Kick-off: cordless work light

Garage mechanics, roadside crews and people repairing machines outdoors need a light that they can carry in one hand, stand on the ground or stick to steel, and aim without tools. We will build a rechargeable LED work light with a carrying handle, a tilting head and a magnetic base. Plan for 20,000 a year.

**Light and power**
- At least 950 lm out of the front on high, for at least 3 hours. Also a low setting and a distress flash.
- Charges overnight, within 12 hours, from any 5 V USB-C supply. Plug bodies are up to 12.35 by 6.5 mm.

**Size and handling**
- Standing with the head level, it stows in a space 205 mm high, 155 mm wide and 115 mm deep. Mass no more than 1.6 kg.
- The handle passes four gloved fingers, 80 by 25 mm.
- With the base held fast, the handle takes a straight pull of 150 N.

**Aiming and standing**
- The beam tilts at least 70 degrees above level and 90 below, and turns sideways on the base.
- The head keeps its angle against a 5 N push at its farthest point.
- It stands on a 10 degree slope at any aim.
- The base pulls at least 150 N on thick steel and does not scratch paint.

**Environment**
- Outdoor use, IP65, in air up to 40 °C. The battery cells must stay below 60 °C.

We are a metal and plastics shop that also makes its own circuit boards. Two limits to design around: our board line has no metal-core laminate, and we have no vacuum metallising.

# The design

**Three hours of light**

The light sets the battery, and the battery sets the head. I first took a reflector and clear window to pass about 83 per cent, which the last section corrects. On that figure, 950 lm out needs 950 / 0.83 = 1,145 lm at the source. Six LEDs at 400 mA and 190 lm each would give only 1,140, so I specify a grade that gives at least 200 lm at that current when hot, or 1,200 lm in all. One large emitter would be simpler, but all its heat would enter the board at one spot, and I have no metal-core laminate. Six spread the heat over an 85 by 48 mm FR4 board with heavy copper and heat vias.

Six times 0.4 A is 2.4 A, so three hours takes 7.2 Ah. Three 18650 cells of 2.2 Ah fall short at 6.6 Ah; four in parallel hold 8.8 Ah. Two pairs in series would halve the current, but 5 V could then not charge them without a step-up converter. A linear charger at 1 A turns (5 − 3.7) × 1 = 1.3 W into heat beside the cells. At 2 A it would be 2.6 W, so I accept the slow charge.

**Where the battery goes**

The pack measures 70 by 38 by 38 mm. In the base it would put 38 mm under the lamp. A shallower head could win back up to 19 mm of that, which still leaves 202.5 mm before any shell, against a limit of 205. A flat row of four cells would be lower, but either way the leads would have to cross both joints, and the swivel has no stop to keep them from winding up. So the pack lies across the head, its centre just behind the tilt axis, where it helps to balance the lens and LEDs.

The head is then 91 mm deep, 61.5 mm of it behind the axis. Aimed up, its rear corners sweep at most 64 mm below the axis. With the axis 91 mm above the ground, the bracket's floor lies 66 mm below it, so the head passes. Its back is sunk 5 mm in the middle to clear the base bolt's head.

A handle fixed to the bracket would have to clear that same sweep and would cross the beam when the lamp aims up. I fix it to the head, where it also serves for aiming. It is 16 by 1.5 mm steel tube, bent at 30 mm radius, its ends pressed flat and screwed to the housing with four M4 screws. At 150 N the crown sees at most 150 × 107 / 4 = 4,010 N·mm, over 227 mm³: 18 MPa. The edge of the small vent hole under the grip sees about three times that, still far below yield.

**Heat out, water out**

About 7 W of heat must leave through the board's back. Through 3 mm of plastic that costs 7 × 0.003 / (0.2 × 0.085 × 0.048) = 26 K before it reaches air. So the housing is die-cast A380 aluminium, with the board screwed flat to its bare floor on heat paste and twelve fins above and twelve below. Foam separates the floor from the cells. The rear cover is off the heat path, so it is moulded in flame-retardant polycarbonate, which also gives me bosses, ledges and ribs in one piece.

The lens is clear polycarbonate on six M4 screws. Its sponge gasket is squeezed from 2 to 1.4 mm, where the lens lands on cast stops, so the screws cannot crush it further. The rear seal is a 2 mm silicone cord in a 1.5 mm groove. Cord and foam push on the cover for good, so its flange is 4.5 mm thick and the cord is soft, 40 Shore A. Button and charging port sit in a panel sunk 5 mm between two cheeks. The rubber boot stands 2 mm proud, so the lamp cannot rest on its own switch. The port is 13.5 by 7.5 mm, which passes the plug's body, under a tethered silicone cap.

**Holding an angle, holding a panel**

5 N at the top of the handle, 92.5 mm from the axis, is 0.46 N·m. A toothed joint would hold that but only in steps, and rubber washers would wind up and spring back. I use hard nylon washers, clamped by M6 screws through disc springs at about 290 N. Each side slips at two faces, of about 5.1 and 5 mm mean radius. With a friction coefficient of 0.2 that gives 2 × 290 × 0.2 × 10.1 mm, or about 1.2 N·m.

The bracket is 2.5 mm steel strip. A 150 N pull puts 75 N on each arm, 59.75 mm from the base bolt. A plain 24 mm strip would see 4,480 N·mm over 18 mm³ at the bolt hole, about 247 MPa, past S235's yield. A 14.5 mm lip along the front cures that. Where the lip ends, the strip taken as flat sees 75 × 21.75 / 25 = 65 MPa; the crest of its stiffening bead sees somewhat more, still far below yield.

In the base, a bare ring magnet would return much of its field through air. I put an 80 mm ferrite ring under a 3 mm steel yoke inside a drawn steel cup, whose rim becomes the second pole. I estimate 255 N on thick steel, and 195 N if tolerances leave the ring proud of the rim. A 0.5 mm rubber pad covers ring and rim. The user lets go by tipping the lamp sideways along the tilt axis: 255 × 44.75 / 175.5 is about 65 N at the handle.

**Making and assembling 20,000**

That volume carries dies and moulds. The housing needs draft and one flat parting; its side seats are milled and its threads tapped afterwards. Lens, reflector, cover, pack retainer and friction washers are injection moulded. The reflector is PC-ABS with a plated mirror, as I cannot vacuum metallise. Boot, cap, grommet and rear cord are compression moulded in silicone; the sponge, foam and rubber pads are cut with steel-rule dies. Bracket and yoke come from progressive dies, and the cup is drawn in one stroke. Battery pack, magnet, screws, disc springs and plain washers are bought.

Grommet, leads and LED board go into the housing first, then pads, reflector, gasket and lens. The pack gets its cushions and retainer and slides in from behind. The cover follows with boot, cap and control board already fitted, then the handle. The base is bolted up separately. Last, the head goes between the arms and the friction is set.

**What I can and cannot promise**

- Light: not met on paper. About 55 per cent of the light leaves the cups directly, and chrome plating returns only about 65 per cent of the rest. The window passes about 88 per cent, so some 74 per cent gets out, not 83: 1,200 × 0.74 = 888 lm against 950. The LEDs need a grade that gives at least 215 lm each at 400 mA when hot, or the cups a brighter plating, and the output must then be measured.
- Run time: met on paper, as 3 hours uses 82 per cent of the pack. The regulators' drop-out must be checked against the data sheet. Low and flash depend on the control circuit, which is not designed here.
- Charging: not met from every supply. It takes about 10 hours on paper with one that gives 1 A; a 0.5 A port would miss the 12 hours. Such a port gives at most 5 × 0.5 × 12 = 30 Wh in that time and the pack holds 8.8 × 3.7 = 33 Wh, so I must ask the buyer whether we may call for a 1 A supply. At 1 A in and 2.4 A out, the charger cannot keep up with the lamp on high.
- Size: met at 183.5 by 138.4 by 103.5 mm, over the pivot screws, against 205 by 155 by 115.
- Mass: estimated at 1.39 kg; to be weighed.
- Finger room: met. The opening is 91 mm wide and 36.5 high, and still 29 mm high at the edges of an 80 mm hand, against 25.
- Handle pull: tube and bracket are well inside yield; the flattened ends and the base joint need a proof pull.
- Tilt: met, 82.5 degrees up and 151 down, against 70 and 90. The lip stops the head short of straight up, which is the price of the stiff bracket. The base bolt lets it turn sideways.
- Holding the angle: 1.2 against 0.46 N·m in tilt, on an assumed friction; to be tested. The swivel's friction against a sideways push has still to be worked out.
- Slope: met. With all the mass at axis height, 10 degrees shifts it 91 × tan 10° = 16 mm, and the nearest edge is nearly 42 mm away. Tilting the handle forward moves the balance by only about 5 mm more.
- Magnet: 195 N at worst by estimate; to be tested. On painted 0.8 mm body sheet I expect only about 110 N. The pad protects paint.
- IP65: to be tested.
- Cells: to be tested, and the tightest point. I expect them close to 60 °C in 40 °C air. I therefore have the control board read the pack's thermistor, dim the lamp as the cells near 60 °C, switch it off before they reach it, and stop charging at the cell maker's limit, commonly 45 °C. If in 40 °C air it has to dim the lamp within the 3 hours, or its pauses stretch a charge past 12 hours, the light misses the brief there, and the housing needs larger fins or the charger a cooler place.
- Shop limits: both respected.

The lens also stands 2.5 mm in front of the metal rim, so it takes the knock if the lamp falls on its face. Before release, a drop test must show that lens and seal survive this, or the rim must be raised past the lens.

Still open, with nothing in the model that follows to settle them:
- Heat guard for the cells: holds up release until it has worked in 40 °C air, and until the lamp has run 3 hours on high there undimmed and recharged within 12, or the buyer accepts less.
- LED grade: holds up release until 950 lm is measured.
- Weak USB-C ports: hold up release until the buyer answers.

design.py (build123d, millimetres) builds the pieces and their assembly, and ends with product, the parts list, where each made piece names the folder of its shop programs. Its other words: bodies: what moves as one, the first standing still; joins: how the copies of a body hold; joints: a tree, each at 0 in the pose drawn; holds_by: the pair that keeps a setting, or hand, or load; stops: copies that meet at the end of a range; cables: drawn only; order: each copy with the way it comes from, and how far; show: about six seconds of the product at work; limbs: a latch, tab or flap that bends as part of its piece; yearly: how many are made in a year; spec: the ratings, loads, sizes and flows of such a product.

FILE: design.py
"""Rechargeable six-LED work light on a tilting bracket and a magnetic base."""
from math import copysign, pi, radians, sqrt, tan

from build123d import *


# The head's pieces share one origin, midway on the tilt axis: X along that axis, Y up, Z along the beam.
PIVOT_HEIGHT = 91
CAST_DRAFT, MOULD_DRAFT = 1.5, 1.5

# Housing, front frame
FRAME_W, FRAME_H, FRAME_R, FRAME_WALL = 115, 80, 10, 2.5
FRAME_BACK, FRAME_HOLLOW, RIM_Z = 9.5, 17.5, 27
BEVEL_H, BEVEL_ANGLE, BEVEL_R = 5, 58, 3
NOTCH_FLOOR, NOTCH_DEPTH, NOTCH_MOUTH, NOTCH_TIP, NOTCH_DRAFT = 20, 6.5, 9, 4, 5
TOP_NOTCHES, SIDE_NOTCHES = (-36, -23, -10.5, 10.5, 23, 36), (-20, -7, 7, 20)
TRAY_W, TRAY_H, TRAY_R, FLOOR_Z, FLOOR_T = 86.5, 49, 3, 17.5, 3
LUG_Y, LUG_W, LUG_H = 29.5, 9, 11  # behind the lens screws
FIN_COUNT, FIN_PITCH, FIN_T, FIN_DRAFT, FIN_SHOULDER = 12, 7.8, 3.6, 1.5, 5

# Housing, rear block with the battery room
BLOCK_W, BLOCK_H, BLOCK_R, BLOCK_BACK, BLOCK_DRAFT = 102, 58, 3, -16, 1
ROOM_W, ROOM_H, ROOM_R = 75, 48, 7
POCKET_X, POCKET_W, POCKET_H = 43.5, 5.6, 43
PACK_RIB_X, PACK_RIB_T, PACK_RIB_W, PACK_PLAY = 21, 3, 6, 0.5
LED_BOSS_D, LED_BOSS_H = 7, 3.5
LEAD_Y, LEAD_PITCH, LEAD_D, LEAD_SLOT = 19.5, 4.6, 1.6, (10, 5)
PIVOT_FACE, PIVOT_BOSS_D = 56.5, 15
BAY_X, BAY_W, BAY_H = 46.5, 4.6, 14  # widens each pocket, to core the pivot boss
SEAT_Y, SEAT_W, SEAT_STOCK = 18.5, 14, 0.3

# Lens and its gasket
LENS_W, LENS_H, EAR_R, EAR_BLEND, LENS_PLAY = 96, 60, 6.2, 10, 0.3
LENS_SEAT, FLANGE_T, EAR_FLOOR, COUNTERBORE_D = 22, 4, 1.8, 8.2
WINDOW_W, WINDOW_H, WINDOW_R, WINDOW_T, LENS_FRONT = 93, 55, 6, 2.5, 29.5
LENS_SCREWS = [(x, side * y) for x, y in ((-48, 30.5), (0, 31), (48, 30.5)) for side in (1, -1)]
PIP_X, PIP_W, PIP_H = 28, 1.5, 0.5
GATE_FLAT = 37  # a small flat on the middle ears takes the gate
GASKET_T, GASKET_SQUEEZE, STOP_D = 2, 0.6, 7  # sponge, soft enough not to bow the lens between its screws

# LED board and reflector
LED_PITCH_X, LED_PITCH_Y = 24.5, 22
LEDS = [(i * LED_PITCH_X, j * LED_PITCH_Y / 2) for i in (-1, 0, 1) for j in (1, -1)]
BOARD_T, LED_BOARD_W, LED_BOARD_H, BOARD_R = 1.6, 85, 48, 3
LED_BOARD_TOP = FLOOR_Z + BOARD_T  # it lies flat on the tray's bare floor, on a film of heat paste
LED_SCREWS = [(i * LED_PITCH_X / 2, j * 19) for i in (1, -1) for j in (1, -1)]
PEGS, PEG_D, PEG_HOLE = [(-38, -20), (38, 20)], 2.1, 2.5
REFLECTOR_FRONT, REFLECTOR_T = LENS_FRONT - WINDOW_T, 1.3
CUP_RIM_D, CUP_MOUTH_D, CUP_HOLE_D, CUP_LAND, CUP_CURVE = 20.5, 16.5, 9, 0.6, 16
CUP_FOOT = LED_BOARD_TOP + 0.5  # clear of the board: two foam pads hold the cups' rims against the lens
PAD_X, PAD_W, PAD_H, PAD_T = 38.5, 8, 30, 8
PRISM_PITCH, PRISM_H, PRISM_COLUMNS, PRISM_ROWS = 2.8, 0.9, 30, 16
PLATE_FRONT = REFLECTOR_FRONT - 1
PLATE_BACK = PLATE_FRONT - REFLECTOR_T

# Rear cover and what it holds
COVER_BACK, COVER_END_W, COVER_END_H, COVER_END_R, COVER_WALL = -61.5, 76, 36, 4, 2.4
PANEL_Z, PANEL_W, PANEL_SLOPE = -56.5, 57, 15  # sunk between two cheeks that guard button and cap, and clear of the base bolt
COVER_FLANGE_W, COVER_FLANGE_H, COVER_FLANGE_T, COVER_ROOT_R = 90, 57, 4.5, 2
COVER_SCREWS = [(i * 41, j * 25) for i in (1, -1) for j in (1, -1)]
COVER_RIB_T, COVER_RIB_PITCH, COVER_RIB_L = 1.6, 12, 34
CORD_D, GROOVE_W, GROOVE_DEPTH, GROOVE_R, SEAL_LAND = 2, 2.6, 1.5, 0.5, 3.2
PACK_H, PACK_L = 38, 70  # the largest size of four 18650 cells, two by two, with protection board, end insulators and sleeve
FOAM_W, FOAM_H, FOAM_T, FOAM_SQUEEZE = 64, 28, 5, 1.5
PACK_FRONT = FLOOR_Z - FLOOR_T - FOAM_T + FOAM_SQUEEZE
PACK_BACK = PACK_FRONT - PACK_H
CUSHION_W, CUSHION_H, CUSHION_T, CUSHION_SQUEEZE, CUSHION_X, END_CUSHION_Z = 20, 30, 3, 1, 24, -4
RETAINER_W, RETAINER_H, RETAINER_T, RETAINER_NOTCH = 68, 37, 3, (28, 11)
RETAINER_BACK = PACK_BACK - CUSHION_T + CUSHION_SQUEEZE - RETAINER_T
LEDGE_W, LEDGE_T, LEDGE_GAP = 10, 1.8, 0.5  # the gap lets the control board pass
CONTROL_W, CONTROL_H, CONTROL_GAP = 58, 31, 8.5
CONTROL_Z = PANEL_Z + COVER_WALL + CONTROL_GAP + BOARD_T
CONTROL_BOSS_D, CONTROL_PILOT_D = 6.2, 2.4
CONTROL_SCREWS = [(i * 25, j * 10.5) for i in (1, -1) for j in (1, -1)]
BUTTON_X, BUTTON_HOLE, SWITCH_H, SWITCH_GAP = -13, 12, 5, 0.6  # over a 6 x 6 x 5 tactile switch
RUBBER_GRIP = 0.3  # a side, on boot and cap in their holes
PORT_X, PORT_W, PORT_H, PORT_R = 15, 13.5, 7.5, 2  # passes the 12.35 x 6.5 body of a USB-C plug
TETHER_Y, TETHER_HOLE, TETHER_TAIL = -11, 2.5, 4
CAP_T, CAP_ROOT, CAP_BEAD, CAP_LEAD, STRAP_W, TAB_L, TAB_LIFT = 1.2, -7, 0.3, 1.2, 6, 6, 2.2
PACK_PLUG, LED_PLUG, PLUG_PITCH, PLUG_H = (0, -11), (-10, 11), 2.5, 7
LOOP_X, LOOP_Y, LOOP_Z = 19, 4, -35.5  # slack in the leads, to plug them in while the cover is open

# Handle
TUBE_D, TUBE_WALL, HANDLE_SPAN, HANDLE_TOP, HANDLE_BEND, HANDLE_Z = 16, 1.5, 107, 84.5, 30, -6
FLAT_END, FLAT_L, FLAT_R = 9, 19, 3
FLAT_W = pi * (TUBE_D - TUBE_WALL) / 2 + TUBE_WALL
HANDLE_SEAT = HANDLE_SPAN / 2 - TUBE_WALL
HANDLE_SCREWS = [(15, HANDLE_Z + 4.5), (19, HANDLE_Z - 4.5)]
SINK_D = 9  # takes the head of an ISO 10642 M4 screw
VENT_D = 2.5  # under the grip, lets the air out in the coating oven

# Bracket, about the swivel axis at its underside
STRIP_T, ARM_W, SPAN_W, ARM_BEND, WIDE_TOP, NARROW_FOOT = 2.5, 18, 24, 7, 13, 20
LIP_L, LIP_H, LIP_OUT, LIP_BEND, LIP_R = 76, 14.5, 6.5, 2.5, 4
BEAD_X, BEAD_L, BEAD_W, BEAD_H = 29, 32, 3, 1.5
FRICTION_T, FRICTION_BORE, ARM_HOLE, COLLAR_L, COLLAR_GRIP = 2, 6.4, 8, 2.2, 0.1  # the washer's collar is the arm's bearing
ARM_INSIDE = PIVOT_FACE + FRICTION_T
SWIVEL_Y = (SPAN_W - ARM_W) / 2

# Base
BASE_D, BASE_T, BASE_TOP, BASE_EDGE_R = 90, 1.5, 22, 4.5  # the edge has the least radius that this sheet draws
CONE_FOOT_D, CONE_TOP_D, CONE_BLEND = 74, 36, 4.5
BASE_PAD_T, SWIVEL_WASHER_D, SWIVEL_WASHER_T = 0.5, 34, 0.5
MAGNET_D, MAGNET_BORE, MAGNET_T, MAGNET_SET_BACK = 80, 32, 10, 0.1  # the pad's adhesive fills the set-back
YOKE_D, YOKE_T, YOKE_PEG_D, YOKE_PEG_H, MAGNET_PLAY = 81, 3, 4, 1.5, 0.5
MAGNET_TOP = BASE_PAD_T + MAGNET_SET_BACK + MAGNET_T
BASE_SHOULDER = MAGNET_TOP + YOKE_T + BASE_T
BRACKET_Z = BASE_TOP + SWIVEL_WASHER_T
ARM_L = PIVOT_HEIGHT - BRACKET_Z

# Fasteners
CLEARANCE = {3: 3.4, 4: 4.5, 6: 6.6}
TAP_DRILL = {3: 2.5, 4: 3.3, 6: 5}
BOARD_HOLE = 3.2
LENS_THREAD, COVER_THREAD, RUN_OUT = 7.5, 6.5, 1.5
WASHER_T, DISC_T, DISC_H = 1.6, 0.5, 0.6  # the disc springs, 0.85 high when free, are screwed flat and eased a tenth of a turn: about 290 N
TILT_UP, TILT_DOWN = 82.5, 151  # until the cover lies along the bracket's lip, and the handle meets the base


def facing(z, way):
    """A sketch plane at height z that looks forward (way > 0) or back."""
    return Plane((0, 0, z), x_dir=(1, 0, 0), z_dir=(0, 0, way))


def slab(w, h, r, start, end, draft=0, blend=0):
    """A rounded rectangle drawn from one height to another, narrowing by the draft; blend rounds its far edge."""
    with BuildPart() as part:
        with BuildSketch(facing(start, end - start)):
            RectangleRounded(w, h, r)
        extrude(amount=abs(end - start), taper=draft)
        if blend:
            fillet(part.edges().group_by(Axis.Z)[-1 if end > start else 0], blend)
    return part.part


def post(d, start, end, draft=0, bore=0):
    """A round post, pin or ring from one height to another."""
    with BuildPart() as part:
        with BuildSketch(facing(start, end - start)):
            Circle(d / 2)
            if bore:
                Circle(bore / 2, mode=Mode.SUBTRACT)
        extrude(amount=abs(end - start), taper=draft)
    return part.part


def turned(*profile):
    """A body of revolution through (radius, height) corners."""
    with BuildPart() as part:
        with BuildSketch(Plane.XZ):
            Polygon(*profile, align=None)
        revolve(axis=Axis.Z)
    return part.part


def tapped_hole(size, depth):
    """A blind thread below z = 0, with its run-out and the drill's point."""
    r, end = TAP_DRILL[size] / 2, -depth - RUN_OUT
    return turned((0, 0), (size / 2, 0), (size / 2, -depth), (r, -depth), (r, end), (0, end - 0.6 * r))


def lens_outline(grow=0):
    with BuildSketch() as outline:
        Rectangle(LENS_W + 2 * grow, LENS_H + 2 * grow)
        with Locations(*LENS_SCREWS):
            Circle(EAR_R + grow)
        corners = [v for v in outline.vertices() if sum(e.geom_type == GeomType.LINE and e.distance_to(v) < 1e-4 for e in outline.edges())]
        fillet(corners, EAR_BLEND - grow)
    return outline.sketch


def rim_notch():
    """One wedge-shaped notch, its mouth at the origin and its tip toward -Y."""
    with BuildPart() as notch:
        with BuildSketch(Plane.XY.offset(NOTCH_FLOOR)) as wedge:
            Polygon((-NOTCH_TIP / 2, -NOTCH_DEPTH), (NOTCH_TIP / 2, -NOTCH_DEPTH), (NOTCH_MOUTH / 2, 0), (0, 3), (-NOTCH_MOUTH / 2, 0), align=None)
            fillet(wedge.vertices().group_by(Axis.Y)[0], NOTCH_TIP / 2)
        extrude(amount=RIM_Z - NOTCH_FLOOR + 1, taper=-NOTCH_DRAFT)
    return notch.part


def cooling_fin():
    foot = ROOM_H / 2
    with BuildPart() as fin:
        with BuildSketch(facing(FRAME_HOLLOW, -1)):
            with Locations((0, -(foot + FRAME_H / 2 - 0.3) / 2)):
                Rectangle(FIN_T, FRAME_H / 2 - 0.3 - foot)
        extrude(amount=FRAME_HOLLOW - BLOCK_BACK, taper=FIN_DRAFT)
        with BuildSketch(Plane.YZ):
            Polygon((FRAME_H / 2, FIN_SHOULDER + 0.5), (BLOCK_H / 2 - 1, BLOCK_BACK), (FRAME_H / 2, BLOCK_BACK), align=None)
        extrude(amount=FIN_T, both=True, mode=Mode.SUBTRACT)
    return fin.part


def lead_slot():
    return Pos(0, LEAD_Y) * slab(*LEAD_SLOT, 2, FLOOR_Z, FLOOR_Z - FLOOR_T, 2 * CAST_DRAFT)


def housing_casting():
    """The housing as it leaves the die, with stock on its side seats."""
    floor_back, gasket_z = FLOOR_Z - FLOOR_T, LENS_SEAT - GASKET_T + GASKET_SQUEEZE
    with BuildPart() as casting:
        # Front frame, bevelled, notched and hollow from behind
        add(slab(FRAME_W, FRAME_H, FRAME_R, FRAME_BACK, RIM_Z - BEVEL_H, CAST_DRAFT))
        extrude(casting.faces().sort_by(Axis.Z)[-1], amount=BEVEL_H, taper=BEVEL_ANGLE)
        fillet([e for e in casting.edges() if abs(e.center().Z - RIM_Z + BEVEL_H) < 0.01], BEVEL_R)
        add(slab(FRAME_W - 2 * FRAME_WALL, FRAME_H - 2 * FRAME_WALL, FRAME_R - FRAME_WALL, FRAME_BACK, FRAME_HOLLOW, 2 * CAST_DRAFT, 1), mode=Mode.SUBTRACT)
        mouths = [Location((x, side * FRAME_H / 2), 90 - 90 * side) for x in TOP_NOTCHES for side in (1, -1)]
        mouths += [Location((side * FRAME_W / 2, y), -90 * side) for y in SIDE_NOTCHES for side in (1, -1)]
        with Locations(*mouths):
            add(rim_notch(), mode=Mode.SUBTRACT)
        # Rear block, fins and screw bosses
        add(slab(BLOCK_W, BLOCK_H, BLOCK_R, FRAME_HOLLOW, BLOCK_BACK, BLOCK_DRAFT))
        with PolarLocations(0, 2), GridLocations(FIN_PITCH, 0, FIN_COUNT, 1):
            add(cooling_fin())
        with Locations(*[(x, copysign(LUG_Y, y)) for x, y in LENS_SCREWS]):
            add(slab(LUG_W, LUG_H, 3.5, FRAME_HOLLOW, FRAME_BACK + 1, CAST_DRAFT))
        # Pivot bosses and handle seats
        with BuildPart():
            with BuildSketch(Plane.YZ):
                Circle(PIVOT_BOSS_D / 2)
                Trapezoid(PIVOT_BOSS_D + 2 * FRAME_HOLLOW * tan(radians(CAST_DRAFT)), FRAME_HOLLOW, 90 + CAST_DRAFT, align=(Align.CENTER, Align.MIN))
            extrude(amount=FRAME_W / 2, both=True)
            add(slab(2 * (PIVOT_FACE + SEAT_STOCK + 0.4), BLOCK_H, 1, FRAME_HOLLOW, BLOCK_BACK, BLOCK_DRAFT), mode=Mode.INTERSECT)
        with Locations((0, SEAT_Y)):
            add(slab(2 * (HANDLE_SEAT + SEAT_STOCK), SEAT_W, 0.5, BLOCK_BACK, FRAME_HOLLOW, -BLOCK_DRAFT))
        # Battery room with its ribs, and the pockets beside it
        add(slab(ROOM_W, ROOM_H, ROOM_R, BLOCK_BACK, floor_back, CAST_DRAFT, 1), mode=Mode.SUBTRACT)
        with GridLocations(2 * POCKET_X, 0, 2, 1):
            add(slab(POCKET_W, POCKET_H, 2, BLOCK_BACK, floor_back, CAST_DRAFT, 1), mode=Mode.SUBTRACT)
        with GridLocations(2 * BAY_X, 0, 2, 1):
            add(slab(BAY_W, BAY_H, 2, BLOCK_BACK, FRAME_HOLLOW, CAST_DRAFT, 1), mode=Mode.SUBTRACT)
        with GridLocations(2 * PACK_RIB_X, PACK_H + PACK_PLAY + PACK_RIB_W, 2, 2):
            add(slab(PACK_RIB_T, PACK_RIB_W, 1, floor_back, BLOCK_BACK + 10, CAST_DRAFT))
        with Locations(*LED_SCREWS):
            add(post(LED_BOSS_D, floor_back, floor_back - LED_BOSS_H, CAST_DRAFT))
        # Lens recess with six stops that limit the gasket's squeeze, and the LED tray
        with BuildSketch(Plane.XY.offset(gasket_z)):
            add(lens_outline(LENS_PLAY))
        extrude(amount=RIM_Z - gasket_z + 1, taper=-2 * CAST_DRAFT, mode=Mode.SUBTRACT)
        with Locations(*LENS_SCREWS):
            add(post(STOP_D, gasket_z, LENS_SEAT, CAST_DRAFT))
        add(slab(TRAY_W, TRAY_H, TRAY_R, FLOOR_Z, LENS_SEAT, -2 * CAST_DRAFT), mode=Mode.SUBTRACT)
        add(lead_slot(), mode=Mode.SUBTRACT)
    return casting.part


def make_housing():
    with BuildPart() as housing:
        add(housing_casting())
        with Locations(*[(x, y, LENS_SEAT) for x, y in LENS_SCREWS]):
            add(tapped_hole(4, LENS_THREAD), mode=Mode.SUBTRACT)
        with Locations(*[Location((x, y, BLOCK_BACK), (180, 0, 0)) for x, y in COVER_SCREWS]):
            add(tapped_hole(3, COVER_THREAD), mode=Mode.SUBTRACT)
        with Locations(*[(x, y, FLOOR_Z) for x, y in LED_SCREWS]):
            Hole(3 / 2, depth=FLOOR_T + LED_BOSS_H)
        for side in (1, -1):
            for face, y, width in ((PIVOT_FACE, 0, PIVOT_BOSS_D), (HANDLE_SEAT, SEAT_Y, SEAT_W)):
                with BuildSketch(Plane.YZ.offset(side * face)):
                    with Locations((y, FRAME_BACK)):
                        Rectangle(width + 2, FRAME_BACK - BLOCK_BACK, align=(Align.CENTER, Align.MAX))
                extrude(amount=1, dir=(side, 0, 0), mode=Mode.SUBTRACT)
            with BuildSketch(Plane.YZ.offset(side * POCKET_X)):
                Circle(6 / 2)
                with Locations(*HANDLE_SCREWS):
                    Circle(4 / 2)
            extrude(amount=PIVOT_FACE - POCKET_X, dir=(side, 0, 0), mode=Mode.SUBTRACT)
    return housing.part


def make_lens():
    with BuildPart() as lens:
        with BuildSketch(Plane.XY.offset(LENS_SEAT)):
            add(lens_outline())
            Rectangle(FRAME_W, 2 * GATE_FLAT, mode=Mode.INTERSECT)
        extrude(amount=FLANGE_T, taper=MOULD_DRAFT)
        fillet(lens.edges().group_by(Axis.Z)[-1], 0.8)
        add(slab(WINDOW_W, WINDOW_H, WINDOW_R, LENS_SEAT + FLANGE_T, LENS_FRONT, 20))
        fillet(lens.edges().group_by(Axis.Z)[-1], 2.5)
        add(slab(TRAY_W + 1, TRAY_H + 1, TRAY_R, LENS_SEAT, REFLECTOR_FRONT, 2 * MOULD_DRAFT, 1), mode=Mode.SUBTRACT)
        with GridLocations(2 * PIP_X, TRAY_H + 1 + PIP_W, 2, 2):  # four pips guide the reflector
            add(slab(PIP_W, PIP_W + 2 * PIP_H, PIP_H, REFLECTOR_FRONT, LENS_SEAT + 0.5, MOULD_DRAFT))
        with Locations(*LENS_SCREWS):
            add(post(COUNTERBORE_D, LENS_SEAT + EAR_FLOOR, LENS_FRONT, -MOULD_DRAFT), mode=Mode.SUBTRACT)
            Hole(CLEARANCE[4] / 2, depth=LENS_FRONT)
    return lens.part


def make_lens_gasket():
    with BuildPart() as gasket:
        with BuildSketch():
            add(lens_outline())
            RectangleRounded(TRAY_W + 0.5, TRAY_H + 0.5, TRAY_R, mode=Mode.SUBTRACT)
            with Locations(*LENS_SCREWS):
                Circle(STOP_D / 2 + 0.1, mode=Mode.SUBTRACT)
        extrude(amount=GASKET_T)
    return gasket.part


def prism_ridges(count, length):
    """Roof-shaped ridges side by side; two crossed sets leave a field of pyramids."""
    crests = [((k - count) * PRISM_PITCH / 2, PLATE_FRONT + PRISM_H * (k % 2)) for k in range(2 * count + 1)]
    with BuildPart() as ridges:
        with BuildSketch(Plane.XZ):
            Polygon(*crests, (crests[-1][0], PLATE_BACK), (crests[0][0], PLATE_BACK), align=None)
        extrude(amount=length, both=True)
    return ridges.part


def reflector_cup():
    hole, mouth, rim = CUP_HOLE_D / 2, CUP_MOUTH_D / 2, CUP_RIM_D / 2
    foot, under = CUP_FOOT, PLATE_BACK
    with BuildPart() as cup:
        with BuildSketch(Plane.XZ):
            with BuildLine():
                Polyline((hole + REFLECTOR_T, foot), (hole, foot), (hole, foot + CUP_LAND))
                RadiusArc((hole, foot + CUP_LAND), (mouth, REFLECTOR_FRONT), -CUP_CURVE)
                Polyline((mouth, REFLECTOR_FRONT), (rim - 0.3, REFLECTOR_FRONT), (rim, REFLECTOR_FRONT - 1.2), (rim, under), (mouth + 0.7, under))
                RadiusArc((mouth + 0.7, under), (hole + REFLECTOR_T, foot), CUP_CURVE)
            make_face()
        revolve(axis=Axis.Z)
    return cup.part


def make_reflector():
    with BuildPart() as reflector:
        add(prism_ridges(PRISM_COLUMNS, LED_BOARD_W))
        add(prism_ridges(PRISM_ROWS, LED_BOARD_W), rotation=(0, 0, 90), mode=Mode.INTERSECT)
        add(slab(LED_BOARD_W + 1, LED_BOARD_H + 0.5, BOARD_R, PLATE_BACK, PLATE_FRONT, MOULD_DRAFT))
        with Locations(*LEDS):
            add(post(CUP_RIM_D - 0.8, CUP_FOOT, REFLECTOR_FRONT), mode=Mode.SUBTRACT)
            add(reflector_cup())
        with Locations(*PEGS):
            add(post(PEG_D, FLOOR_Z + 0.5, PLATE_BACK, -0.5))
    return reflector.part


def make_led_board():
    with BuildPart() as board:
        with BuildSketch():
            RectangleRounded(LED_BOARD_W, LED_BOARD_H, BOARD_R)
            with Locations(*LED_SCREWS):
                Circle(BOARD_HOLE / 2, mode=Mode.SUBTRACT)
            with Locations(*PEGS):
                Circle(PEG_HOLE / 2, mode=Mode.SUBTRACT)
        extrude(amount=BOARD_T)
    return board.part

def make_reflector_pad():
    return slab(PAD_W, PAD_H, 1, 0, PAD_T)


def make_lead_grommet():
    """A tapered plug for the slot in the housing's floor; the LED board keeps it in."""
    with BuildPart() as grommet:
        add(slab(LEAD_SLOT[0] + 0.5, LEAD_SLOT[1] + 0.5, 2.25, 0, -FLOOR_T, 2 * CAST_DRAFT))
        with GridLocations(LEAD_PITCH, 0, 2, 1):
            Hole(LEAD_D / 2, depth=FLOOR_T)
    return grommet.part

def cover_body(inset):
    """The tapered shell's outside (inset 0) or its hollow (inset by the wall)."""
    edge_r, depth = COVER_END_R - 0.5 - inset, PANEL_Z - COVER_BACK + 1
    with BuildPart() as body:
        with BuildSketch(Plane.XY.offset(BLOCK_BACK)):
            RectangleRounded(ROOM_W + 3 - 2 * inset, ROOM_H + 3 - 2 * inset, ROOM_R + 1.5 - inset)
        with BuildSketch(Plane.XY.offset(COVER_BACK + inset)):
            RectangleRounded(COVER_END_W - 1.7 * inset, COVER_END_H - 1.8 * inset, COVER_END_R - inset)
        loft()
        fillet(body.edges().group_by(Axis.Z)[0], edge_r)
        with BuildSketch(Plane.XZ):
            with Locations((0, PANEL_Z + inset)):
                Trapezoid(PANEL_W + 2 * inset + 2 * depth * tan(radians(PANEL_SLOPE)), depth, 90 - PANEL_SLOPE, align=(Align.CENTER, Align.MAX))
        extrude(amount=ROOM_H, both=True, mode=Mode.SUBTRACT)
        fillet(body.edges().filter_by_position(Axis.X, -1, 1).group_by(Axis.Z)[0], edge_r)
    return body.part


def cover_ribs():
    root = BLOCK_BACK - COVER_FLANGE_T
    with BuildPart() as ribs:
        with GridLocations(0, COVER_RIB_PITCH, 1, 3):
            add(slab(COVER_FLANGE_W, COVER_RIB_T, 0.4, root, root - COVER_RIB_L, 0.5))
        with GridLocations(COVER_RIB_PITCH, 0, 5, 1):
            add(slab(COVER_RIB_T, COVER_FLANGE_H, 0.4, root, root - COVER_RIB_L, 0.5))
        with BuildSketch(Plane.XY.offset(root)):
            Rectangle(COVER_FLANGE_W - 2, COVER_FLANGE_H - 1)
        with BuildSketch(Plane.XY.offset(root - COVER_RIB_L)):
            Rectangle(COVER_END_W + 2, COVER_END_H + 1)
        loft(mode=Mode.INTERSECT)
    return ribs.part


def cover_openings():
    with BuildPart() as openings:
        with BuildSketch(Plane.XY.offset(PANEL_Z)):
            with Locations((BUTTON_X, 0)):
                Circle(BUTTON_HOLE / 2)
            with Locations((PORT_X, 0)):
                RectangleRounded(PORT_W, PORT_H, PORT_R)
            with Locations((PORT_X, TETHER_Y)):
                Circle(TETHER_HOLE / 2)
        extrude(amount=COVER_WALL)
    return openings.part


def seal_path(grow=0):
    return ROOM_W + SEAL_LAND + grow, ROOM_H + SEAL_LAND + grow, ROOM_R + (SEAL_LAND + grow) / 2


def make_rear_cover():
    inside, board = PANEL_Z + COVER_WALL, CONTROL_Z - BOARD_T
    with BuildPart() as cover:
        add(slab(COVER_FLANGE_W, COVER_FLANGE_H, 4, BLOCK_BACK, BLOCK_BACK - COVER_FLANGE_T, MOULD_DRAFT))
        add(cover_body(0))
        flange_back = cover.faces().filter_by(Plane.XY).sort_by(Axis.Z)[-2]
        fillet(flange_back.inner_wires()[0].edges(), COVER_ROOT_R)
        add(cover_ribs())
        add(cover_body(COVER_WALL), mode=Mode.SUBTRACT)
        with BuildSketch(facing(BLOCK_BACK, -1)):
            RectangleRounded(*seal_path(GROOVE_W))
            RectangleRounded(*seal_path(-GROOVE_W), mode=Mode.SUBTRACT)
        extrude(amount=GROOVE_DEPTH, mode=Mode.SUBTRACT)
        fillet(cover.edges(Select.LAST).group_by(Axis.Z)[0], GROOVE_R)
        # Eight ledges carry the pack's retainer, and four ribs guide its rear cells
        with BuildPart():
            with GridLocations(CONTROL_W + 2 * LEDGE_GAP + LEDGE_W, PACK_H / 2, 2, 2):
                add(slab(LEDGE_W, LEDGE_T, 0.4, COVER_BACK, RETAINER_BACK, 0.5))
            for span, top in ((CONTROL_H + 2 * LEDGE_GAP, RETAINER_BACK), (PACK_H, BLOCK_BACK - 1)):
                with GridLocations(2 * PACK_RIB_X, span + LEDGE_W, 2, 2):
                    add(slab(LEDGE_T, LEDGE_W, 0.4, COVER_BACK, top, 0.5))
            add(cover_body(1), mode=Mode.INTERSECT)
        with Locations(*CONTROL_SCREWS):
            add(post(CONTROL_BOSS_D, inside, board, 1))
            add(post(CONTROL_PILOT_D, board, inside, 0.5), mode=Mode.SUBTRACT)
        with Locations(*[(x, y, BLOCK_BACK) for x, y in COVER_SCREWS]):
            Hole(CLEARANCE[3] / 2, depth=COVER_FLANGE_T)
        add(cover_openings(), mode=Mode.SUBTRACT)
    return cover.part


def make_rear_gasket():
    with BuildSketch() as line:
        RectangleRounded(*seal_path())
    with BuildPart() as gasket:
        with BuildSketch(Plane.XZ):
            with Locations((seal_path()[0] / 2, 0)):
                Circle(CORD_D / 2)
        sweep(path=line.wire())
    return gasket.part


def make_control_board():
    with BuildPart() as board:
        with BuildSketch():
            RectangleRounded(CONTROL_W, CONTROL_H, BOARD_R)
            with Locations(*CONTROL_SCREWS):
                Circle(BOARD_HOLE / 2, mode=Mode.SUBTRACT)
        extrude(amount=BOARD_T)
    return board.part


def make_switch_boot():
    """Grooved into the cover's wall, whose outside is z = 0; the barb draws the flange tight, and the stem ends just over the switch."""
    neck, barb = BUTTON_HOLE / 2 + RUBBER_GRIP, RUBBER_GRIP - COVER_WALL
    stem_end = SWITCH_H + SWITCH_GAP - CONTROL_GAP - COVER_WALL
    return turned((0, 2), (4, 2), (neck + 1.5, 1), (neck + 1.5, 0), (neck, 0), (neck, barb), (neck + 0.5, barb), (neck + 0.5, barb - 0.6),
                  (neck - 0.6, -COVER_WALL - 1.5), (4.6, -COVER_WALL - 1.5), (4.6, 0.4), (4, 1), (1.8, 1), (1.6, stem_end), (0, stem_end))


def make_port_cap():
    """A hollow plug with a bead and a lead-in, under a flap whose tab stands off for a fingertip; the cover's outside is z = 0."""
    plug, edge = (PORT_W + 2 * RUBBER_GRIP, PORT_H + 2 * RUBBER_GRIP, PORT_R + RUBBER_GRIP), PORT_H / 2 + 2
    peg, tail, barb = TETHER_HOLE / 2 + RUBBER_GRIP / 2, TETHER_HOLE / 2 - 0.4, -COVER_WALL - 1.5
    with BuildPart() as cap:
        with BuildSketch():
            RectangleRounded(PORT_W + 4, 2 * edge, PORT_R + 2)
            with Locations((0, TETHER_Y / 2)):
                SlotCenterToCenter(-TETHER_Y, STRAP_W, rotation=90)
        extrude(amount=CAP_T)
        with BuildSketch(Plane.YZ):
            Polygon((edge, 0), (edge + TAB_L, TAB_LIFT), (edge + TAB_L, TAB_LIFT + CAP_T), (edge, CAP_T), align=None)
        extrude(amount=STRAP_W / 2 + 1, both=True)
        add(slab(*plug, 0, -COVER_WALL))
        add(slab(plug[0] + 2 * CAP_BEAD, plug[1] + 2 * CAP_BEAD, plug[2] + CAP_BEAD, -COVER_WALL, -COVER_WALL - CAP_LEAD, 35))
        add(slab(PORT_W - 3, PORT_H - 3, 1, 0, -COVER_WALL - CAP_LEAD), mode=Mode.SUBTRACT)
        with Locations((0, TETHER_Y)):  # the tether's barb is pulled home by its tail
            add(turned((0, 0), (peg, 0), (peg, -COVER_WALL), (peg + 0.4, -COVER_WALL), (tail, barb), (tail, barb - TETHER_TAIL), (0, barb - TETHER_TAIL)))
    return cap.part


def make_battery_pack():
    with BuildPart() as pack:
        with BuildSketch(Plane.YZ):
            RectangleRounded(PACK_H, PACK_H, PACK_H / 4)
        extrude(amount=PACK_L / 2, both=True)
    return pack.part


def make_foam_pad():
    return slab(FOAM_W, FOAM_H, 3, 0, FOAM_T)


def make_pack_cushion():
    return slab(CUSHION_W, CUSHION_H, 2, 0, CUSHION_T)


def make_pack_retainer():
    """Spreads the push of the cover's ledges over the rear cushions; its notches pass the plugs and leads."""
    with BuildPart() as retainer:
        with BuildSketch() as outline:
            Rectangle(RETAINER_W, RETAINER_H)
            with GridLocations(0, RETAINER_H - RETAINER_NOTCH[1], 1, 2):
                Rectangle(*RETAINER_NOTCH, mode=Mode.SUBTRACT)
            fillet(outline.vertices(), 3)
        extrude(amount=RETAINER_T, taper=MOULD_DRAFT)
    return retainer.part


def make_handle():
    """Bent tube in the plane z = 0, both ends pressed flat."""
    leg, flat_top = HANDLE_SPAN / 2, FLAT_END + FLAT_L
    round_foot = flat_top + 1.2 * TUBE_D
    level = lambda y: Plane((leg, y, 0), x_dir=(0, 0, 1), z_dir=(0, 1, 0))
    with BuildPart() as handle:
        with BuildSketch(level(FLAT_END)):
            SlotOverall(FLAT_W, 2 * TUBE_WALL)
        extrude(amount=FLAT_L)
        for wall, mode in ((0, Mode.ADD), (TUBE_WALL, Mode.SUBTRACT)):
            with BuildSketch(level(flat_top)):
                SlotOverall(FLAT_W - 2 * wall, 2 * (TUBE_WALL - wall) or 0.1)
            with BuildSketch(level(round_foot)):
                SlotOverall(TUBE_D - 2 * wall + 0.01, TUBE_D - 2 * wall)
            loft(mode=mode)
        with BuildSketch(Plane.YZ.offset(leg)):  # the end's two corners are rounded
            with Locations((FLAT_END, 0)):
                Rectangle(FLAT_R, FLAT_W, align=(Align.MIN, Align.CENTER))
                RectangleRounded(FLAT_L, FLAT_W, FLAT_R, align=(Align.MIN, Align.CENTER), mode=Mode.SUBTRACT)
        extrude(amount=TUBE_D / 2, both=True, mode=Mode.SUBTRACT)
        with Locations(*[Location((leg + TUBE_WALL, y, z - HANDLE_Z), (0, 90, 0)) for y, z in HANDLE_SCREWS]):
            CounterSinkHole(CLEARANCE[4] / 2, SINK_D / 2, depth=2 * TUBE_WALL, counter_sink_angle=90)
        mirror(about=Plane.YZ)
        with BuildLine() as arch:
            FilletPolyline((leg, round_foot), (leg, HANDLE_TOP), (-leg, HANDLE_TOP), (-leg, round_foot), radius=HANDLE_BEND)
        with BuildSketch(level(round_foot)):
            Circle(TUBE_D / 2)
            Circle(TUBE_D / 2 - TUBE_WALL, mode=Mode.SUBTRACT)
        sweep(path=arch.wire())
        with Locations(Location((0, HANDLE_TOP - TUBE_D / 2, 0), (90, 0, 0))):
            Hole(VENT_D / 2, depth=2 * TUBE_WALL)
    return handle.part


def make_bracket():
    front, outside = -SPAN_W / 2, ARM_INSIDE + STRIP_T
    with BuildPart() as bracket:
        # The U, then the outline of its arms
        with BuildSketch(Plane.XZ):
            with Locations((0, ARM_L)):
                RectangleRounded(2 * outside, 2 * ARM_L, ARM_BEND + STRIP_T)
                RectangleRounded(2 * ARM_INSIDE, 2 * (ARM_L - STRIP_T), ARM_BEND, mode=Mode.SUBTRACT)
        extrude(amount=SPAN_W / 2, both=True)
        with BuildSketch(Plane.YZ) as arm:
            Polygon((front, 0), (-front, 0), (-front, WIDE_TOP), (front + ARM_W, NARROW_FOOT), (front + ARM_W, ARM_L), (front, ARM_L), align=None)
            fillet(arm.vertices().filter_by_position(Axis.Y, WIDE_TOP, NARROW_FOOT), 4)
            with Locations((-SWIVEL_Y, ARM_L)):
                Circle(ARM_W / 2)
                Circle(ARM_HOLE / 2, mode=Mode.SUBTRACT)
        extrude(amount=outside, both=True, mode=Mode.INTERSECT)
        # Front lip
        with BuildPart() as lip:
            with BuildSketch(Plane.YZ):
                with Locations((0, LIP_H)):
                    RectangleRounded(2 * (LIP_OUT - front), 2 * LIP_H, LIP_BEND + STRIP_T)
                    RectangleRounded(2 * (LIP_OUT - front - STRIP_T), 2 * (LIP_H - STRIP_T), LIP_BEND, mode=Mode.SUBTRACT)
                Rectangle(SPAN_W, LIP_H, align=(Align.MAX, Align.MIN), mode=Mode.INTERSECT)
            extrude(amount=LIP_L / 2, both=True)
            fillet(lip.edges().filter_by(Axis.Y).group_by(Axis.Z)[-1], LIP_R)
        # Two stiffening beads and the bolt hole
        with GridLocations(2 * BEAD_X, 0, 2, 1):
            for z, mode in ((STRIP_T, Mode.ADD), (0, Mode.SUBTRACT)):
                add(slab(BEAD_L + 2 * BEAD_H, BEAD_W + 2 * BEAD_H, BEAD_W / 2 + BEAD_H - 0.1, z, z + BEAD_H, 45), mode=mode)
        Hole(CLEARANCE[6] / 2, depth=STRIP_T)
    return bracket.part


def base_form(inset):
    """The base cup's outside (inset 0) or inside (inset by the sheet), as a solid."""
    rise, run = BASE_TOP - BASE_SHOULDER, (CONE_FOOT_D - CONE_TOP_D) / 2
    shift = inset * (sqrt(rise**2 + run**2) - run) / rise
    corners = [((BASE_D / 2 - inset, BASE_SHOULDER - inset), BASE_EDGE_R - inset),
               ((CONE_FOOT_D / 2 - shift, BASE_SHOULDER - inset), CONE_BLEND + inset),
               ((CONE_TOP_D / 2 - shift, BASE_TOP - inset), CONE_BLEND - inset)]
    with BuildPart() as form:
        with BuildSketch(Plane.XZ) as section:
            Polygon((0, BASE_PAD_T), (BASE_D / 2 - inset, BASE_PAD_T), *[at for at, _ in corners], (0, BASE_TOP - inset), align=None)
            for at, radius in corners:
                fillet(section.vertices().sort_by_distance(at)[0], radius)
        revolve(axis=Axis.Z)
    return form.part


def make_base_cup():
    with BuildPart() as cup:
        add(base_form(0))
        add(base_form(BASE_T), mode=Mode.SUBTRACT)
        Hole(CLEARANCE[6] / 2, depth=BASE_TOP)
    return cup.part


def yoke_pegs():
    return PolarLocations(MAGNET_BORE / 2 - MAGNET_PLAY - YOKE_PEG_D / 2, 3)


def make_magnet_yoke():
    """The magnet's back iron, which the base bolt draws against the cup's shoulder; three half-sheared pegs centre the ring."""
    with BuildPart() as yoke:
        add(post(YOKE_D, 0, YOKE_T, bore=CLEARANCE[6]))
        with yoke_pegs():
            add(post(YOKE_PEG_D, YOKE_T, YOKE_T + YOKE_PEG_H))
            add(post(YOKE_PEG_D, 0, YOKE_PEG_H), mode=Mode.SUBTRACT)
    return yoke.part


def make_magnet():
    return post(MAGNET_D, 0, MAGNET_T, bore=MAGNET_BORE)


def make_base_pad():
    """Stuck to the magnet's face and the cup's rim; its hole lets water out and a socket in to the swivel's nut."""
    return post(BASE_D - 0.5, 0, BASE_PAD_T, bore=MAGNET_BORE)


def make_friction_washer():
    """Hard, so the head stays where it is let go; the pair hold it with about 1.2 N m. The collar is pushed into the arm."""
    bore, collar, rim, end = FRICTION_BORE / 2, (ARM_HOLE + COLLAR_GRIP) / 2, PIVOT_BOSS_D / 2, FRICTION_T + COLLAR_L
    return turned((bore, 0), (rim - 0.5, 0), (rim, 0.5), (rim, FRICTION_T), (collar, FRICTION_T), (collar, end - 0.3), (collar - 0.3, end), (bore, end))


def make_screw(d, length, head, socket=0):
    """A standard screw: head is its outline as (radius, height) corners, socket the key's size."""
    with BuildPart() as screw:
        add(turned((0, -length), (d / 2, -length), *head, (0, head[-1][1])))
        if socket:
            with BuildSketch(Plane.XY.offset(head[-1][1])):
                RegularPolygon(socket / 2, 6, major_radius=False)
            extrude(amount=-0.6 * socket, mode=Mode.SUBTRACT)
    return screw.part


def make_base_bolt():
    with BuildPart() as bolt:
        with BuildSketch():
            RegularPolygon(10 / 2, 6, major_radius=False)
        extrude(amount=4)
        add(post(6, 0, -25))
    return bolt.part


def make_lock_nut():
    with BuildPart() as nut:
        with BuildSketch():
            RegularPolygon(10 / 2, 6, major_radius=False)
        extrude(amount=5.2)
        add(post(9.4, 5.2, 7))
        Hole(6 / 2, depth=7)
    return nut.part


if __name__ == "__main__":
    head = Location((0, 0, PIVOT_HEIGHT), (90, 0, 0))
    back = Rot(0, 180, 0)
    sides = [head * Rot(0, 90 * side, 0) for side in (-1, 1)]
    base = Pos(0, SWIVEL_Y, 0)
    arm_outside, bracket_top = ARM_INSIDE + STRIP_T, BRACKET_Z + STRIP_T

    lens_screw = make_screw(4, 8, [(2, 0), (3.8, 0), (3.8, 0.4), (3, 1.5), (1.7, 2.2)], 2.5)
    handle_screw = make_screw(4, 10, [(2, -2.48), (4.48, 0)], 2.5)
    pivot_screw = make_screw(6, 16, [(3, 0), (5, 0), (5, 5.4), (4.5, 6)], 5)
    pan_screw, cover_screw = (make_screw(3, length, [(1.5, 0), (2.8, 0), (2.8, 1.1), (1.6, 2.4)]) for length in (8, 10))
    tapping_screw = make_screw(2.9, 9.5, [(1.45, 0), (2.75, 0), (2.75, 1.4), (1.8, 2.4)])
    washer = post(12, 0, WASHER_T, bore=6.4)
    disc_spring = turned((3.1, DISC_H - DISC_T), (6, 0), (6, DISC_T), (3.1, DISC_H))
    friction_washer, reflector_pad, cushion = make_friction_washer(), make_reflector_pad(), make_pack_cushion()
    cushion_places = [place for side in (-1, 1) for place in (
        Location((side * PACK_L / 2, 0, END_CUSHION_Z), (0, 90 * side, 0)), Pos(side * CUSHION_X, 0, RETAINER_BACK + RETAINER_T))]

    assembly = Compound(children=[
        head * make_housing(),  # Housing-1
        head * make_lens(),  # Lens-1
        head * Pos(0, 0, LENS_SEAT - GASKET_T + GASKET_SQUEEZE) * make_lens_gasket(),  # Lens gasket-1
        *[head * Pos(x, y, LENS_SEAT + EAR_FLOOR) * lens_screw for x, y in LENS_SCREWS],  # Lens screw
        head * make_reflector(),  # Reflector-1
        head * Pos(0, 0, FLOOR_Z) * make_led_board(),  # LED board-1
        head * Pos(0, LEAD_Y, FLOOR_Z) * make_lead_grommet(),  # Lead grommet-1
        *[head * Pos(side * PAD_X, 0, (LED_BOARD_TOP + PLATE_BACK - PAD_T) / 2) * reflector_pad for side in (-1, 1)],  # Reflector pad
        *[head * Pos(x, y, LED_BOARD_TOP) * pan_screw for x, y in LED_SCREWS],  # LED board screw
        head * Pos(0, 0, PACK_FRONT - FOAM_SQUEEZE) * make_foam_pad(),  # Foam pad-1
        head * Pos(0, 0, PACK_FRONT - PACK_H / 2) * make_battery_pack(),  # Battery pack-1
        *[head * place * cushion for place in cushion_places],  # Pack cushion
        head * Pos(0, 0, RETAINER_BACK) * make_pack_retainer(),  # Pack retainer-1
        head * make_rear_cover(),  # Rear cover-1
        head * Pos(0, 0, BLOCK_BACK - GROOVE_DEPTH + CORD_D / 2) * make_rear_gasket(),  # Rear gasket-1
        *[head * Pos(x, y, BLOCK_BACK - COVER_FLANGE_T) * back * cover_screw for x, y in COVER_SCREWS],  # Cover screw
        head * Pos(0, 0, CONTROL_Z) * back * make_control_board(),  # Control board-1
        *[head * Pos(x, y, CONTROL_Z) * tapping_screw for x, y in CONTROL_SCREWS],  # Control board screw
        head * Pos(BUTTON_X, 0, PANEL_Z) * back * make_switch_boot(),  # Switch boot-1
        head * Pos(PORT_X, 0, PANEL_Z) * back * make_port_cap(),  # Port cap-1
        head * Pos(0, 0, HANDLE_Z) * make_handle(),  # Handle-1
        *[head * Location((side * (HANDLE_SPAN / 2 + TUBE_WALL), y, z), (0, 90 * side, 0)) * handle_screw for side in (-1, 1) for y, z in HANDLE_SCREWS],  # Handle screw, thread lock
        *[side * Pos(0, 0, PIVOT_FACE) * friction_washer for side in sides],  # Friction washer
        *[side * Pos(0, 0, arm_outside) * washer for side in sides],  # Pivot washer
        *[side * Pos(0, 0, arm_outside + WASHER_T) * disc_spring for side in sides],  # Pivot spring washer
        *[side * Pos(0, 0, arm_outside + WASHER_T + DISC_H) * pivot_screw for side in sides],  # Pivot screw, thread lock
        base * Pos(0, 0, BRACKET_Z) * make_bracket(),  # Bracket-1
        base * make_base_cup(),  # Base cup-1
        base * Pos(0, 0, MAGNET_TOP + YOKE_T) * back * make_magnet_yoke(),  # Magnet yoke-1
        base * Pos(0, 0, MAGNET_TOP - MAGNET_T) * make_magnet(),  # Magnet-1
        base * make_base_pad(),  # Base pad-1
        base * Pos(0, 0, BASE_TOP) * post(SWIVEL_WASHER_D, 0, SWIVEL_WASHER_T, bore=6.4),  # Swivel washer-1
        base * Pos(0, 0, bracket_top) * washer,  # Base washer-1
        base * Pos(0, 0, MAGNET_TOP) * back * disc_spring,  # Base spring washer-1
        base * Pos(0, 0, bracket_top + WASHER_T) * make_base_bolt(),  # Base bolt-1
        base * Pos(0, 0, MAGNET_TOP - DISC_H) * back * make_lock_nut(),  # Base nut-1
    ])


def copies(name, count):
    return [f"{name}-{k + 1}" for k in range(count)]


def made(folder, material, finish):
    return {"folder": folder, "material": material, "finish": finish}


def stainless(standard):
    return {"bought": standard, "material": "stainless steel 304", "finish": "stainless steel"}


def put(what, way, travel=60):
    return {"put": what, "from": way, "travel": travel}

def lead(colour, *points):
    """An insulated wire through points (x, y, z, heading) of the head."""
    return {"d": LEAD_D, "finish": f"{colour} plastic", "through": [["head", [x, -z, PIVOT_HEIGHT + y], way] for x, y, z, way in points]}

def led_lead(colour, side):
    """From its plug through a slack loop, the retainer's notch, over the pack and through the grommet to the LED board."""
    x, z = side * LEAD_PITCH / 2, LOOP_Z - side * LEAD_D
    return lead(colour, (LED_PLUG[0] + side * PLUG_PITCH / 2, LED_PLUG[1], CONTROL_Z + PLUG_H, FORWARD), (LOOP_X, LED_PLUG[1], z, RIGHT),
                (LOOP_X, -LOOP_Y, z, LEFT), (x, LED_PLUG[1], RETAINER_BACK - 2, ABOVE), (x, LEAD_Y + 1, PACK_BACK + PACK_H / 4, FORWARD),
                (x, LEAD_Y, FLOOR_Z, FORWARD))


def pack_lead(colour, pin):
    """Plus, minus or thermistor, from the pack through the retainer's notch and a slack loop to its plug."""
    x, z = PACK_PLUG[0] + pin * PLUG_PITCH, LOOP_Z - pin * LEAD_D
    return lead(colour, (x + RETAINER_NOTCH[0] / 4, -PACK_H / 4, PACK_BACK, BACKWARD), (-LOOP_X, LOOP_Y, z, LEFT), (-LOOP_X, PACK_PLUG[1], z, RIGHT),
                (x, PACK_PLUG[1], CONTROL_Z + PLUG_H, BACKWARD))


LEFT, RIGHT, FORWARD, BACKWARD, ABOVE, BELOW = [-1, 0, 0], [1, 0, 0], [0, -1, 0], [0, 1, 0], [0, 0, 1], [0, 0, -1]
handle_screws, cushions = copies("Handle screw, thread lock", 4), copies("Pack cushion", 4)

product = {
    "name": "Rechargeable LED work light with magnetic base",
    "yearly": 20000,
    "pieces": {
        "Housing": made("housing", "aluminium A380", "#1c1e1c paint"),
        "Lens": made("lens", "PC", "clear"),  # a UV-stabilised grade
        "Lens gasket": made("lens_gasket", "foam", "#9aa8a6 rubber"),  # closed-cell silicone sponge
        "Reflector": made("reflector", "PC-ABS", "chrome"),
        "LED board": made("led_board", "FR4", "white plastic"),
        "Reflector pad": made("reflector_pad", "foam", "black rubber"),  # silicone sponge
        "Lead grommet": made("lead_grommet", "silicone", "black rubber"),
        "Foam pad": made("foam_pad", "foam", "black rubber"),
        "Pack cushion": made("pack_cushion", "foam", "black rubber"),
        "Pack retainer": made("pack_retainer", "PC V0", "#1c1e1c plastic"),
        "Rear cover": made("rear_cover", "PC V0", "#1c1e1c plastic"),
        "Rear gasket": made("rear_gasket", "silicone", "black rubber"),  # 40 Shore A, soft enough for the plastic flange
        "Control board": made("control_board", "FR4", "green plastic"),
        "Switch boot": made("switch_boot", "silicone", "light grey rubber"),  # translucent: the charge lamp glows through it
        "Port cap": made("port_cap", "silicone", "black rubber"),
        "Handle": made("handle", "mild steel S235", "#1c1e1c paint"),
        "Bracket": made("bracket", "mild steel S235", "#1c1e1c paint"),
        "Friction washer": made("friction_washer", "PA6", "black plastic"),
        "Base cup": made("base_cup", "steel DC01", "#101010 paint"),
        "Magnet yoke": made("magnet_yoke", "mild steel S235", "zinc steel"),
        "Base pad": made("base_pad", "rubber EPDM", "black rubber"),
        "Battery pack": {"bought": "lithium-ion battery pack 3.7 V 8800 mAh, 4 x 18650 in parallel, with 6 A protection board, 10k thermistor and 3-pin plug", "finish": "blue plastic", "grams": 190},
        "Magnet": {"bought": "ferrite ring magnet 80 x 32 x 10, grade Y30", "finish": "dark grey paint", "material": "ferrite", "grams": 207},
        "Lens screw": stainless("ISO7380 M4x8"),
        "Handle screw, thread lock": stainless("ISO10642 M4x10"),
        "Pivot screw, thread lock": stainless("ISO4762 M6x16"),
        "LED board screw": stainless("ISO7045 M3x8"),
        "Cover screw": stainless("ISO7045 M3x10"),
        "Control board screw": stainless("TAPPING 2.9x9.5"),
        "Pivot washer": stainless("ISO7089 M6"),
        "Base washer": stainless("ISO7089 M6"),
        "Pivot spring washer": {"bought": "disc spring 12 x 6.2 x 0.5, free height 0.85", "material": "stainless spring steel 301", "finish": "stainless steel"},
        "Base spring washer": {"bought": "disc spring 12 x 6.2 x 0.5, free height 0.85", "material": "stainless spring steel 301", "finish": "stainless steel"},
        "Swivel washer": {"bought": "nylon shim washer 6.4 x 34 x 0.5", "material": "PA6", "finish": "black plastic"},
        "Base bolt": stainless("ISO4017 M6x25"),
        "Base nut": stainless("ISO7040 M6"),
    },
    "bodies": {
        "base": ["Base cup-1"],
        "bracket": ["Bracket-1", *copies("Friction washer", 2)],
        "head": ["Housing-1", "Lens-1", "Lens gasket-1", "Reflector-1", "LED board-1", "Lead grommet-1", "Foam pad-1", "Battery pack-1", "Pack retainer-1",
                 "Rear cover-1", "Rear gasket-1", "Control board-1", "Switch boot-1", "Port cap-1", "Handle-1", *copies("Lens screw", 6),
                 *copies("LED board screw", 4), *copies("Cover screw", 4), *copies("Control board screw", 4), *handle_screws,
                 *cushions, *copies("Reflector pad", 2), *copies("Pivot screw, thread lock", 2), *copies("Pivot washer", 2), *copies("Pivot spring washer", 2)],
    },
    # The magnet is bonded with epoxy; pads and cushions are self-adhesive
    "joins": [["Magnet-1", "Magnet yoke-1", "glue"], ["Base pad-1", "Magnet-1", "glue"], ["Base pad-1", "Base cup-1", "glue"],
              ["Foam pad-1", "Housing-1", "glue"], *[[pad, "LED board-1", "glue"] for pad in copies("Reflector pad", 2)],
              *[[pad, "Battery pack-1", "glue"] for pad in cushions], *[[pad, "Pack retainer-1", "glue"] for pad in cushions[1::2]],
              ["Switch boot-1", "Rear cover-1", "snap"], ["Port cap-1", "Rear cover-1", "snap"], ["Lead grommet-1", "Housing-1", "press"],
              *[[washer, "Bracket-1", "press"] for washer in copies("Friction washer", 2)]],
    "joints": [
        {"name": "swivel", "type": "hinge", "on": "base", "moves": "bracket", "at": [0, SWIVEL_Y, BRACKET_Z], "axis": [0, 0, 1],
         "holds_by": ["Swivel washer-1", "Bracket-1"]},
        {"name": "tilt", "type": "hinge", "on": "bracket", "moves": "head", "at": [0, 0, PIVOT_HEIGHT], "axis": [1, 0, 0],
         "range": [-TILT_UP, TILT_DOWN], "holds_by": ["Friction washer-1", "Housing-1"]},
    ],
    "stops": [{"joint": "tilt", "at": -TILT_UP, "between": ["Rear cover-1", "Bracket-1"]},
              {"joint": "tilt", "at": TILT_DOWN, "between": ["Handle-1", "Base cup-1"]}],
    "limbs": [{"name": "port cap", "of": "Port cap-1", "box": [[-10, CAP_ROOT, -4], [10, PORT_H + TAB_L, 4]],
               "at": [PORT_X, CAP_T / 2 - PANEL_Z, PIVOT_HEIGHT + CAP_ROOT], "axis": [-1, 0, 0], "range": [0, 90]}],
    # The leads end in crimped plugs, which are not drawn
    "cables": [led_lead("red", 1), led_lead("black", -1), pack_lead("red", -1), pack_lead("black", 0), pack_lead("white", 1)],
    "order": [
        {"put": ["Base cup-1"]},
        put(["Swivel washer-1"], ABOVE), put(["Bracket-1"], ABOVE), put(["Base washer-1"], ABOVE), put(["Base bolt-1"], ABOVE),
        {"group": "magnet", "steps": [{"put": ["Magnet yoke-1"]}, put(["Magnet-1"], BELOW)]},
        put(["@magnet"], BELOW), put(["Base spring washer-1"], BELOW), put(["Base nut-1"], BELOW), put(["Base pad-1"], BELOW),
        put(["Friction washer-1"], RIGHT, 20), put(["Friction washer-2"], LEFT, 20),
        {"group": "lamp", "steps": [
            {"put": ["Housing-1"]},
            put(["Lead grommet-1"], FORWARD), put(["LED board-1"], FORWARD), put(copies("LED board screw", 4), FORWARD),
            put(copies("Reflector pad", 2), FORWARD), put(["Reflector-1"], FORWARD),
            put(["Lens gasket-1"], FORWARD), put(["Lens-1"], FORWARD), put(copies("Lens screw", 6), FORWARD),
            {"group": "pack", "steps": [
                {"put": ["Battery pack-1"]},
                put(cushions[:1], LEFT), put(cushions[2:3], RIGHT), put(cushions[1::2], BACKWARD), put(["Pack retainer-1"], BACKWARD)]},
            put(["Foam pad-1"], BACKWARD), put(["@pack"], BACKWARD),
            {"group": "back", "steps": [
                {"put": ["Rear cover-1"]},
                put(["Switch boot-1"], BACKWARD), put(["Port cap-1"], BACKWARD), put(["Control board-1"], FORWARD),
                put(copies("Control board screw", 4), FORWARD), put(["Rear gasket-1"], FORWARD)]},
            put(["@back"], BACKWARD), put(copies("Cover screw", 4), BACKWARD),
            put(["Handle-1"], ABOVE), put(handle_screws[:2], LEFT), put(handle_screws[2:], RIGHT)]},
        put(["@lamp"], ABOVE, 90),
        *[put([f"{name}-{k}"], side) for k, side in ((1, LEFT), (2, RIGHT)) for name in ("Pivot washer", "Pivot spring washer", "Pivot screw, thread lock")],
    ],
    "show": [{"light": True, "seconds": 1}, {"move": {"tilt": -75}, "seconds": 1.2}, {"move": {"tilt": 60}, "seconds": 1.6},
             {"move": {"tilt": 0, "swivel": -50}, "seconds": 1.2}, {"move": {"swivel": 0}, "seconds": 1}],
    "spec": {"size": [None, None, 184], "volts": 3.7, "watts": 9, "ip": 65, "run_hours": 3, "use": "outdoor",
             "loads": [{"on": "Handle-1", "newtons": 150, "way": [0, 0, 1], "at": [0, -HANDLE_Z, PIVOT_HEIGHT + HANDLE_TOP - TUBE_D / 2]}]},
}
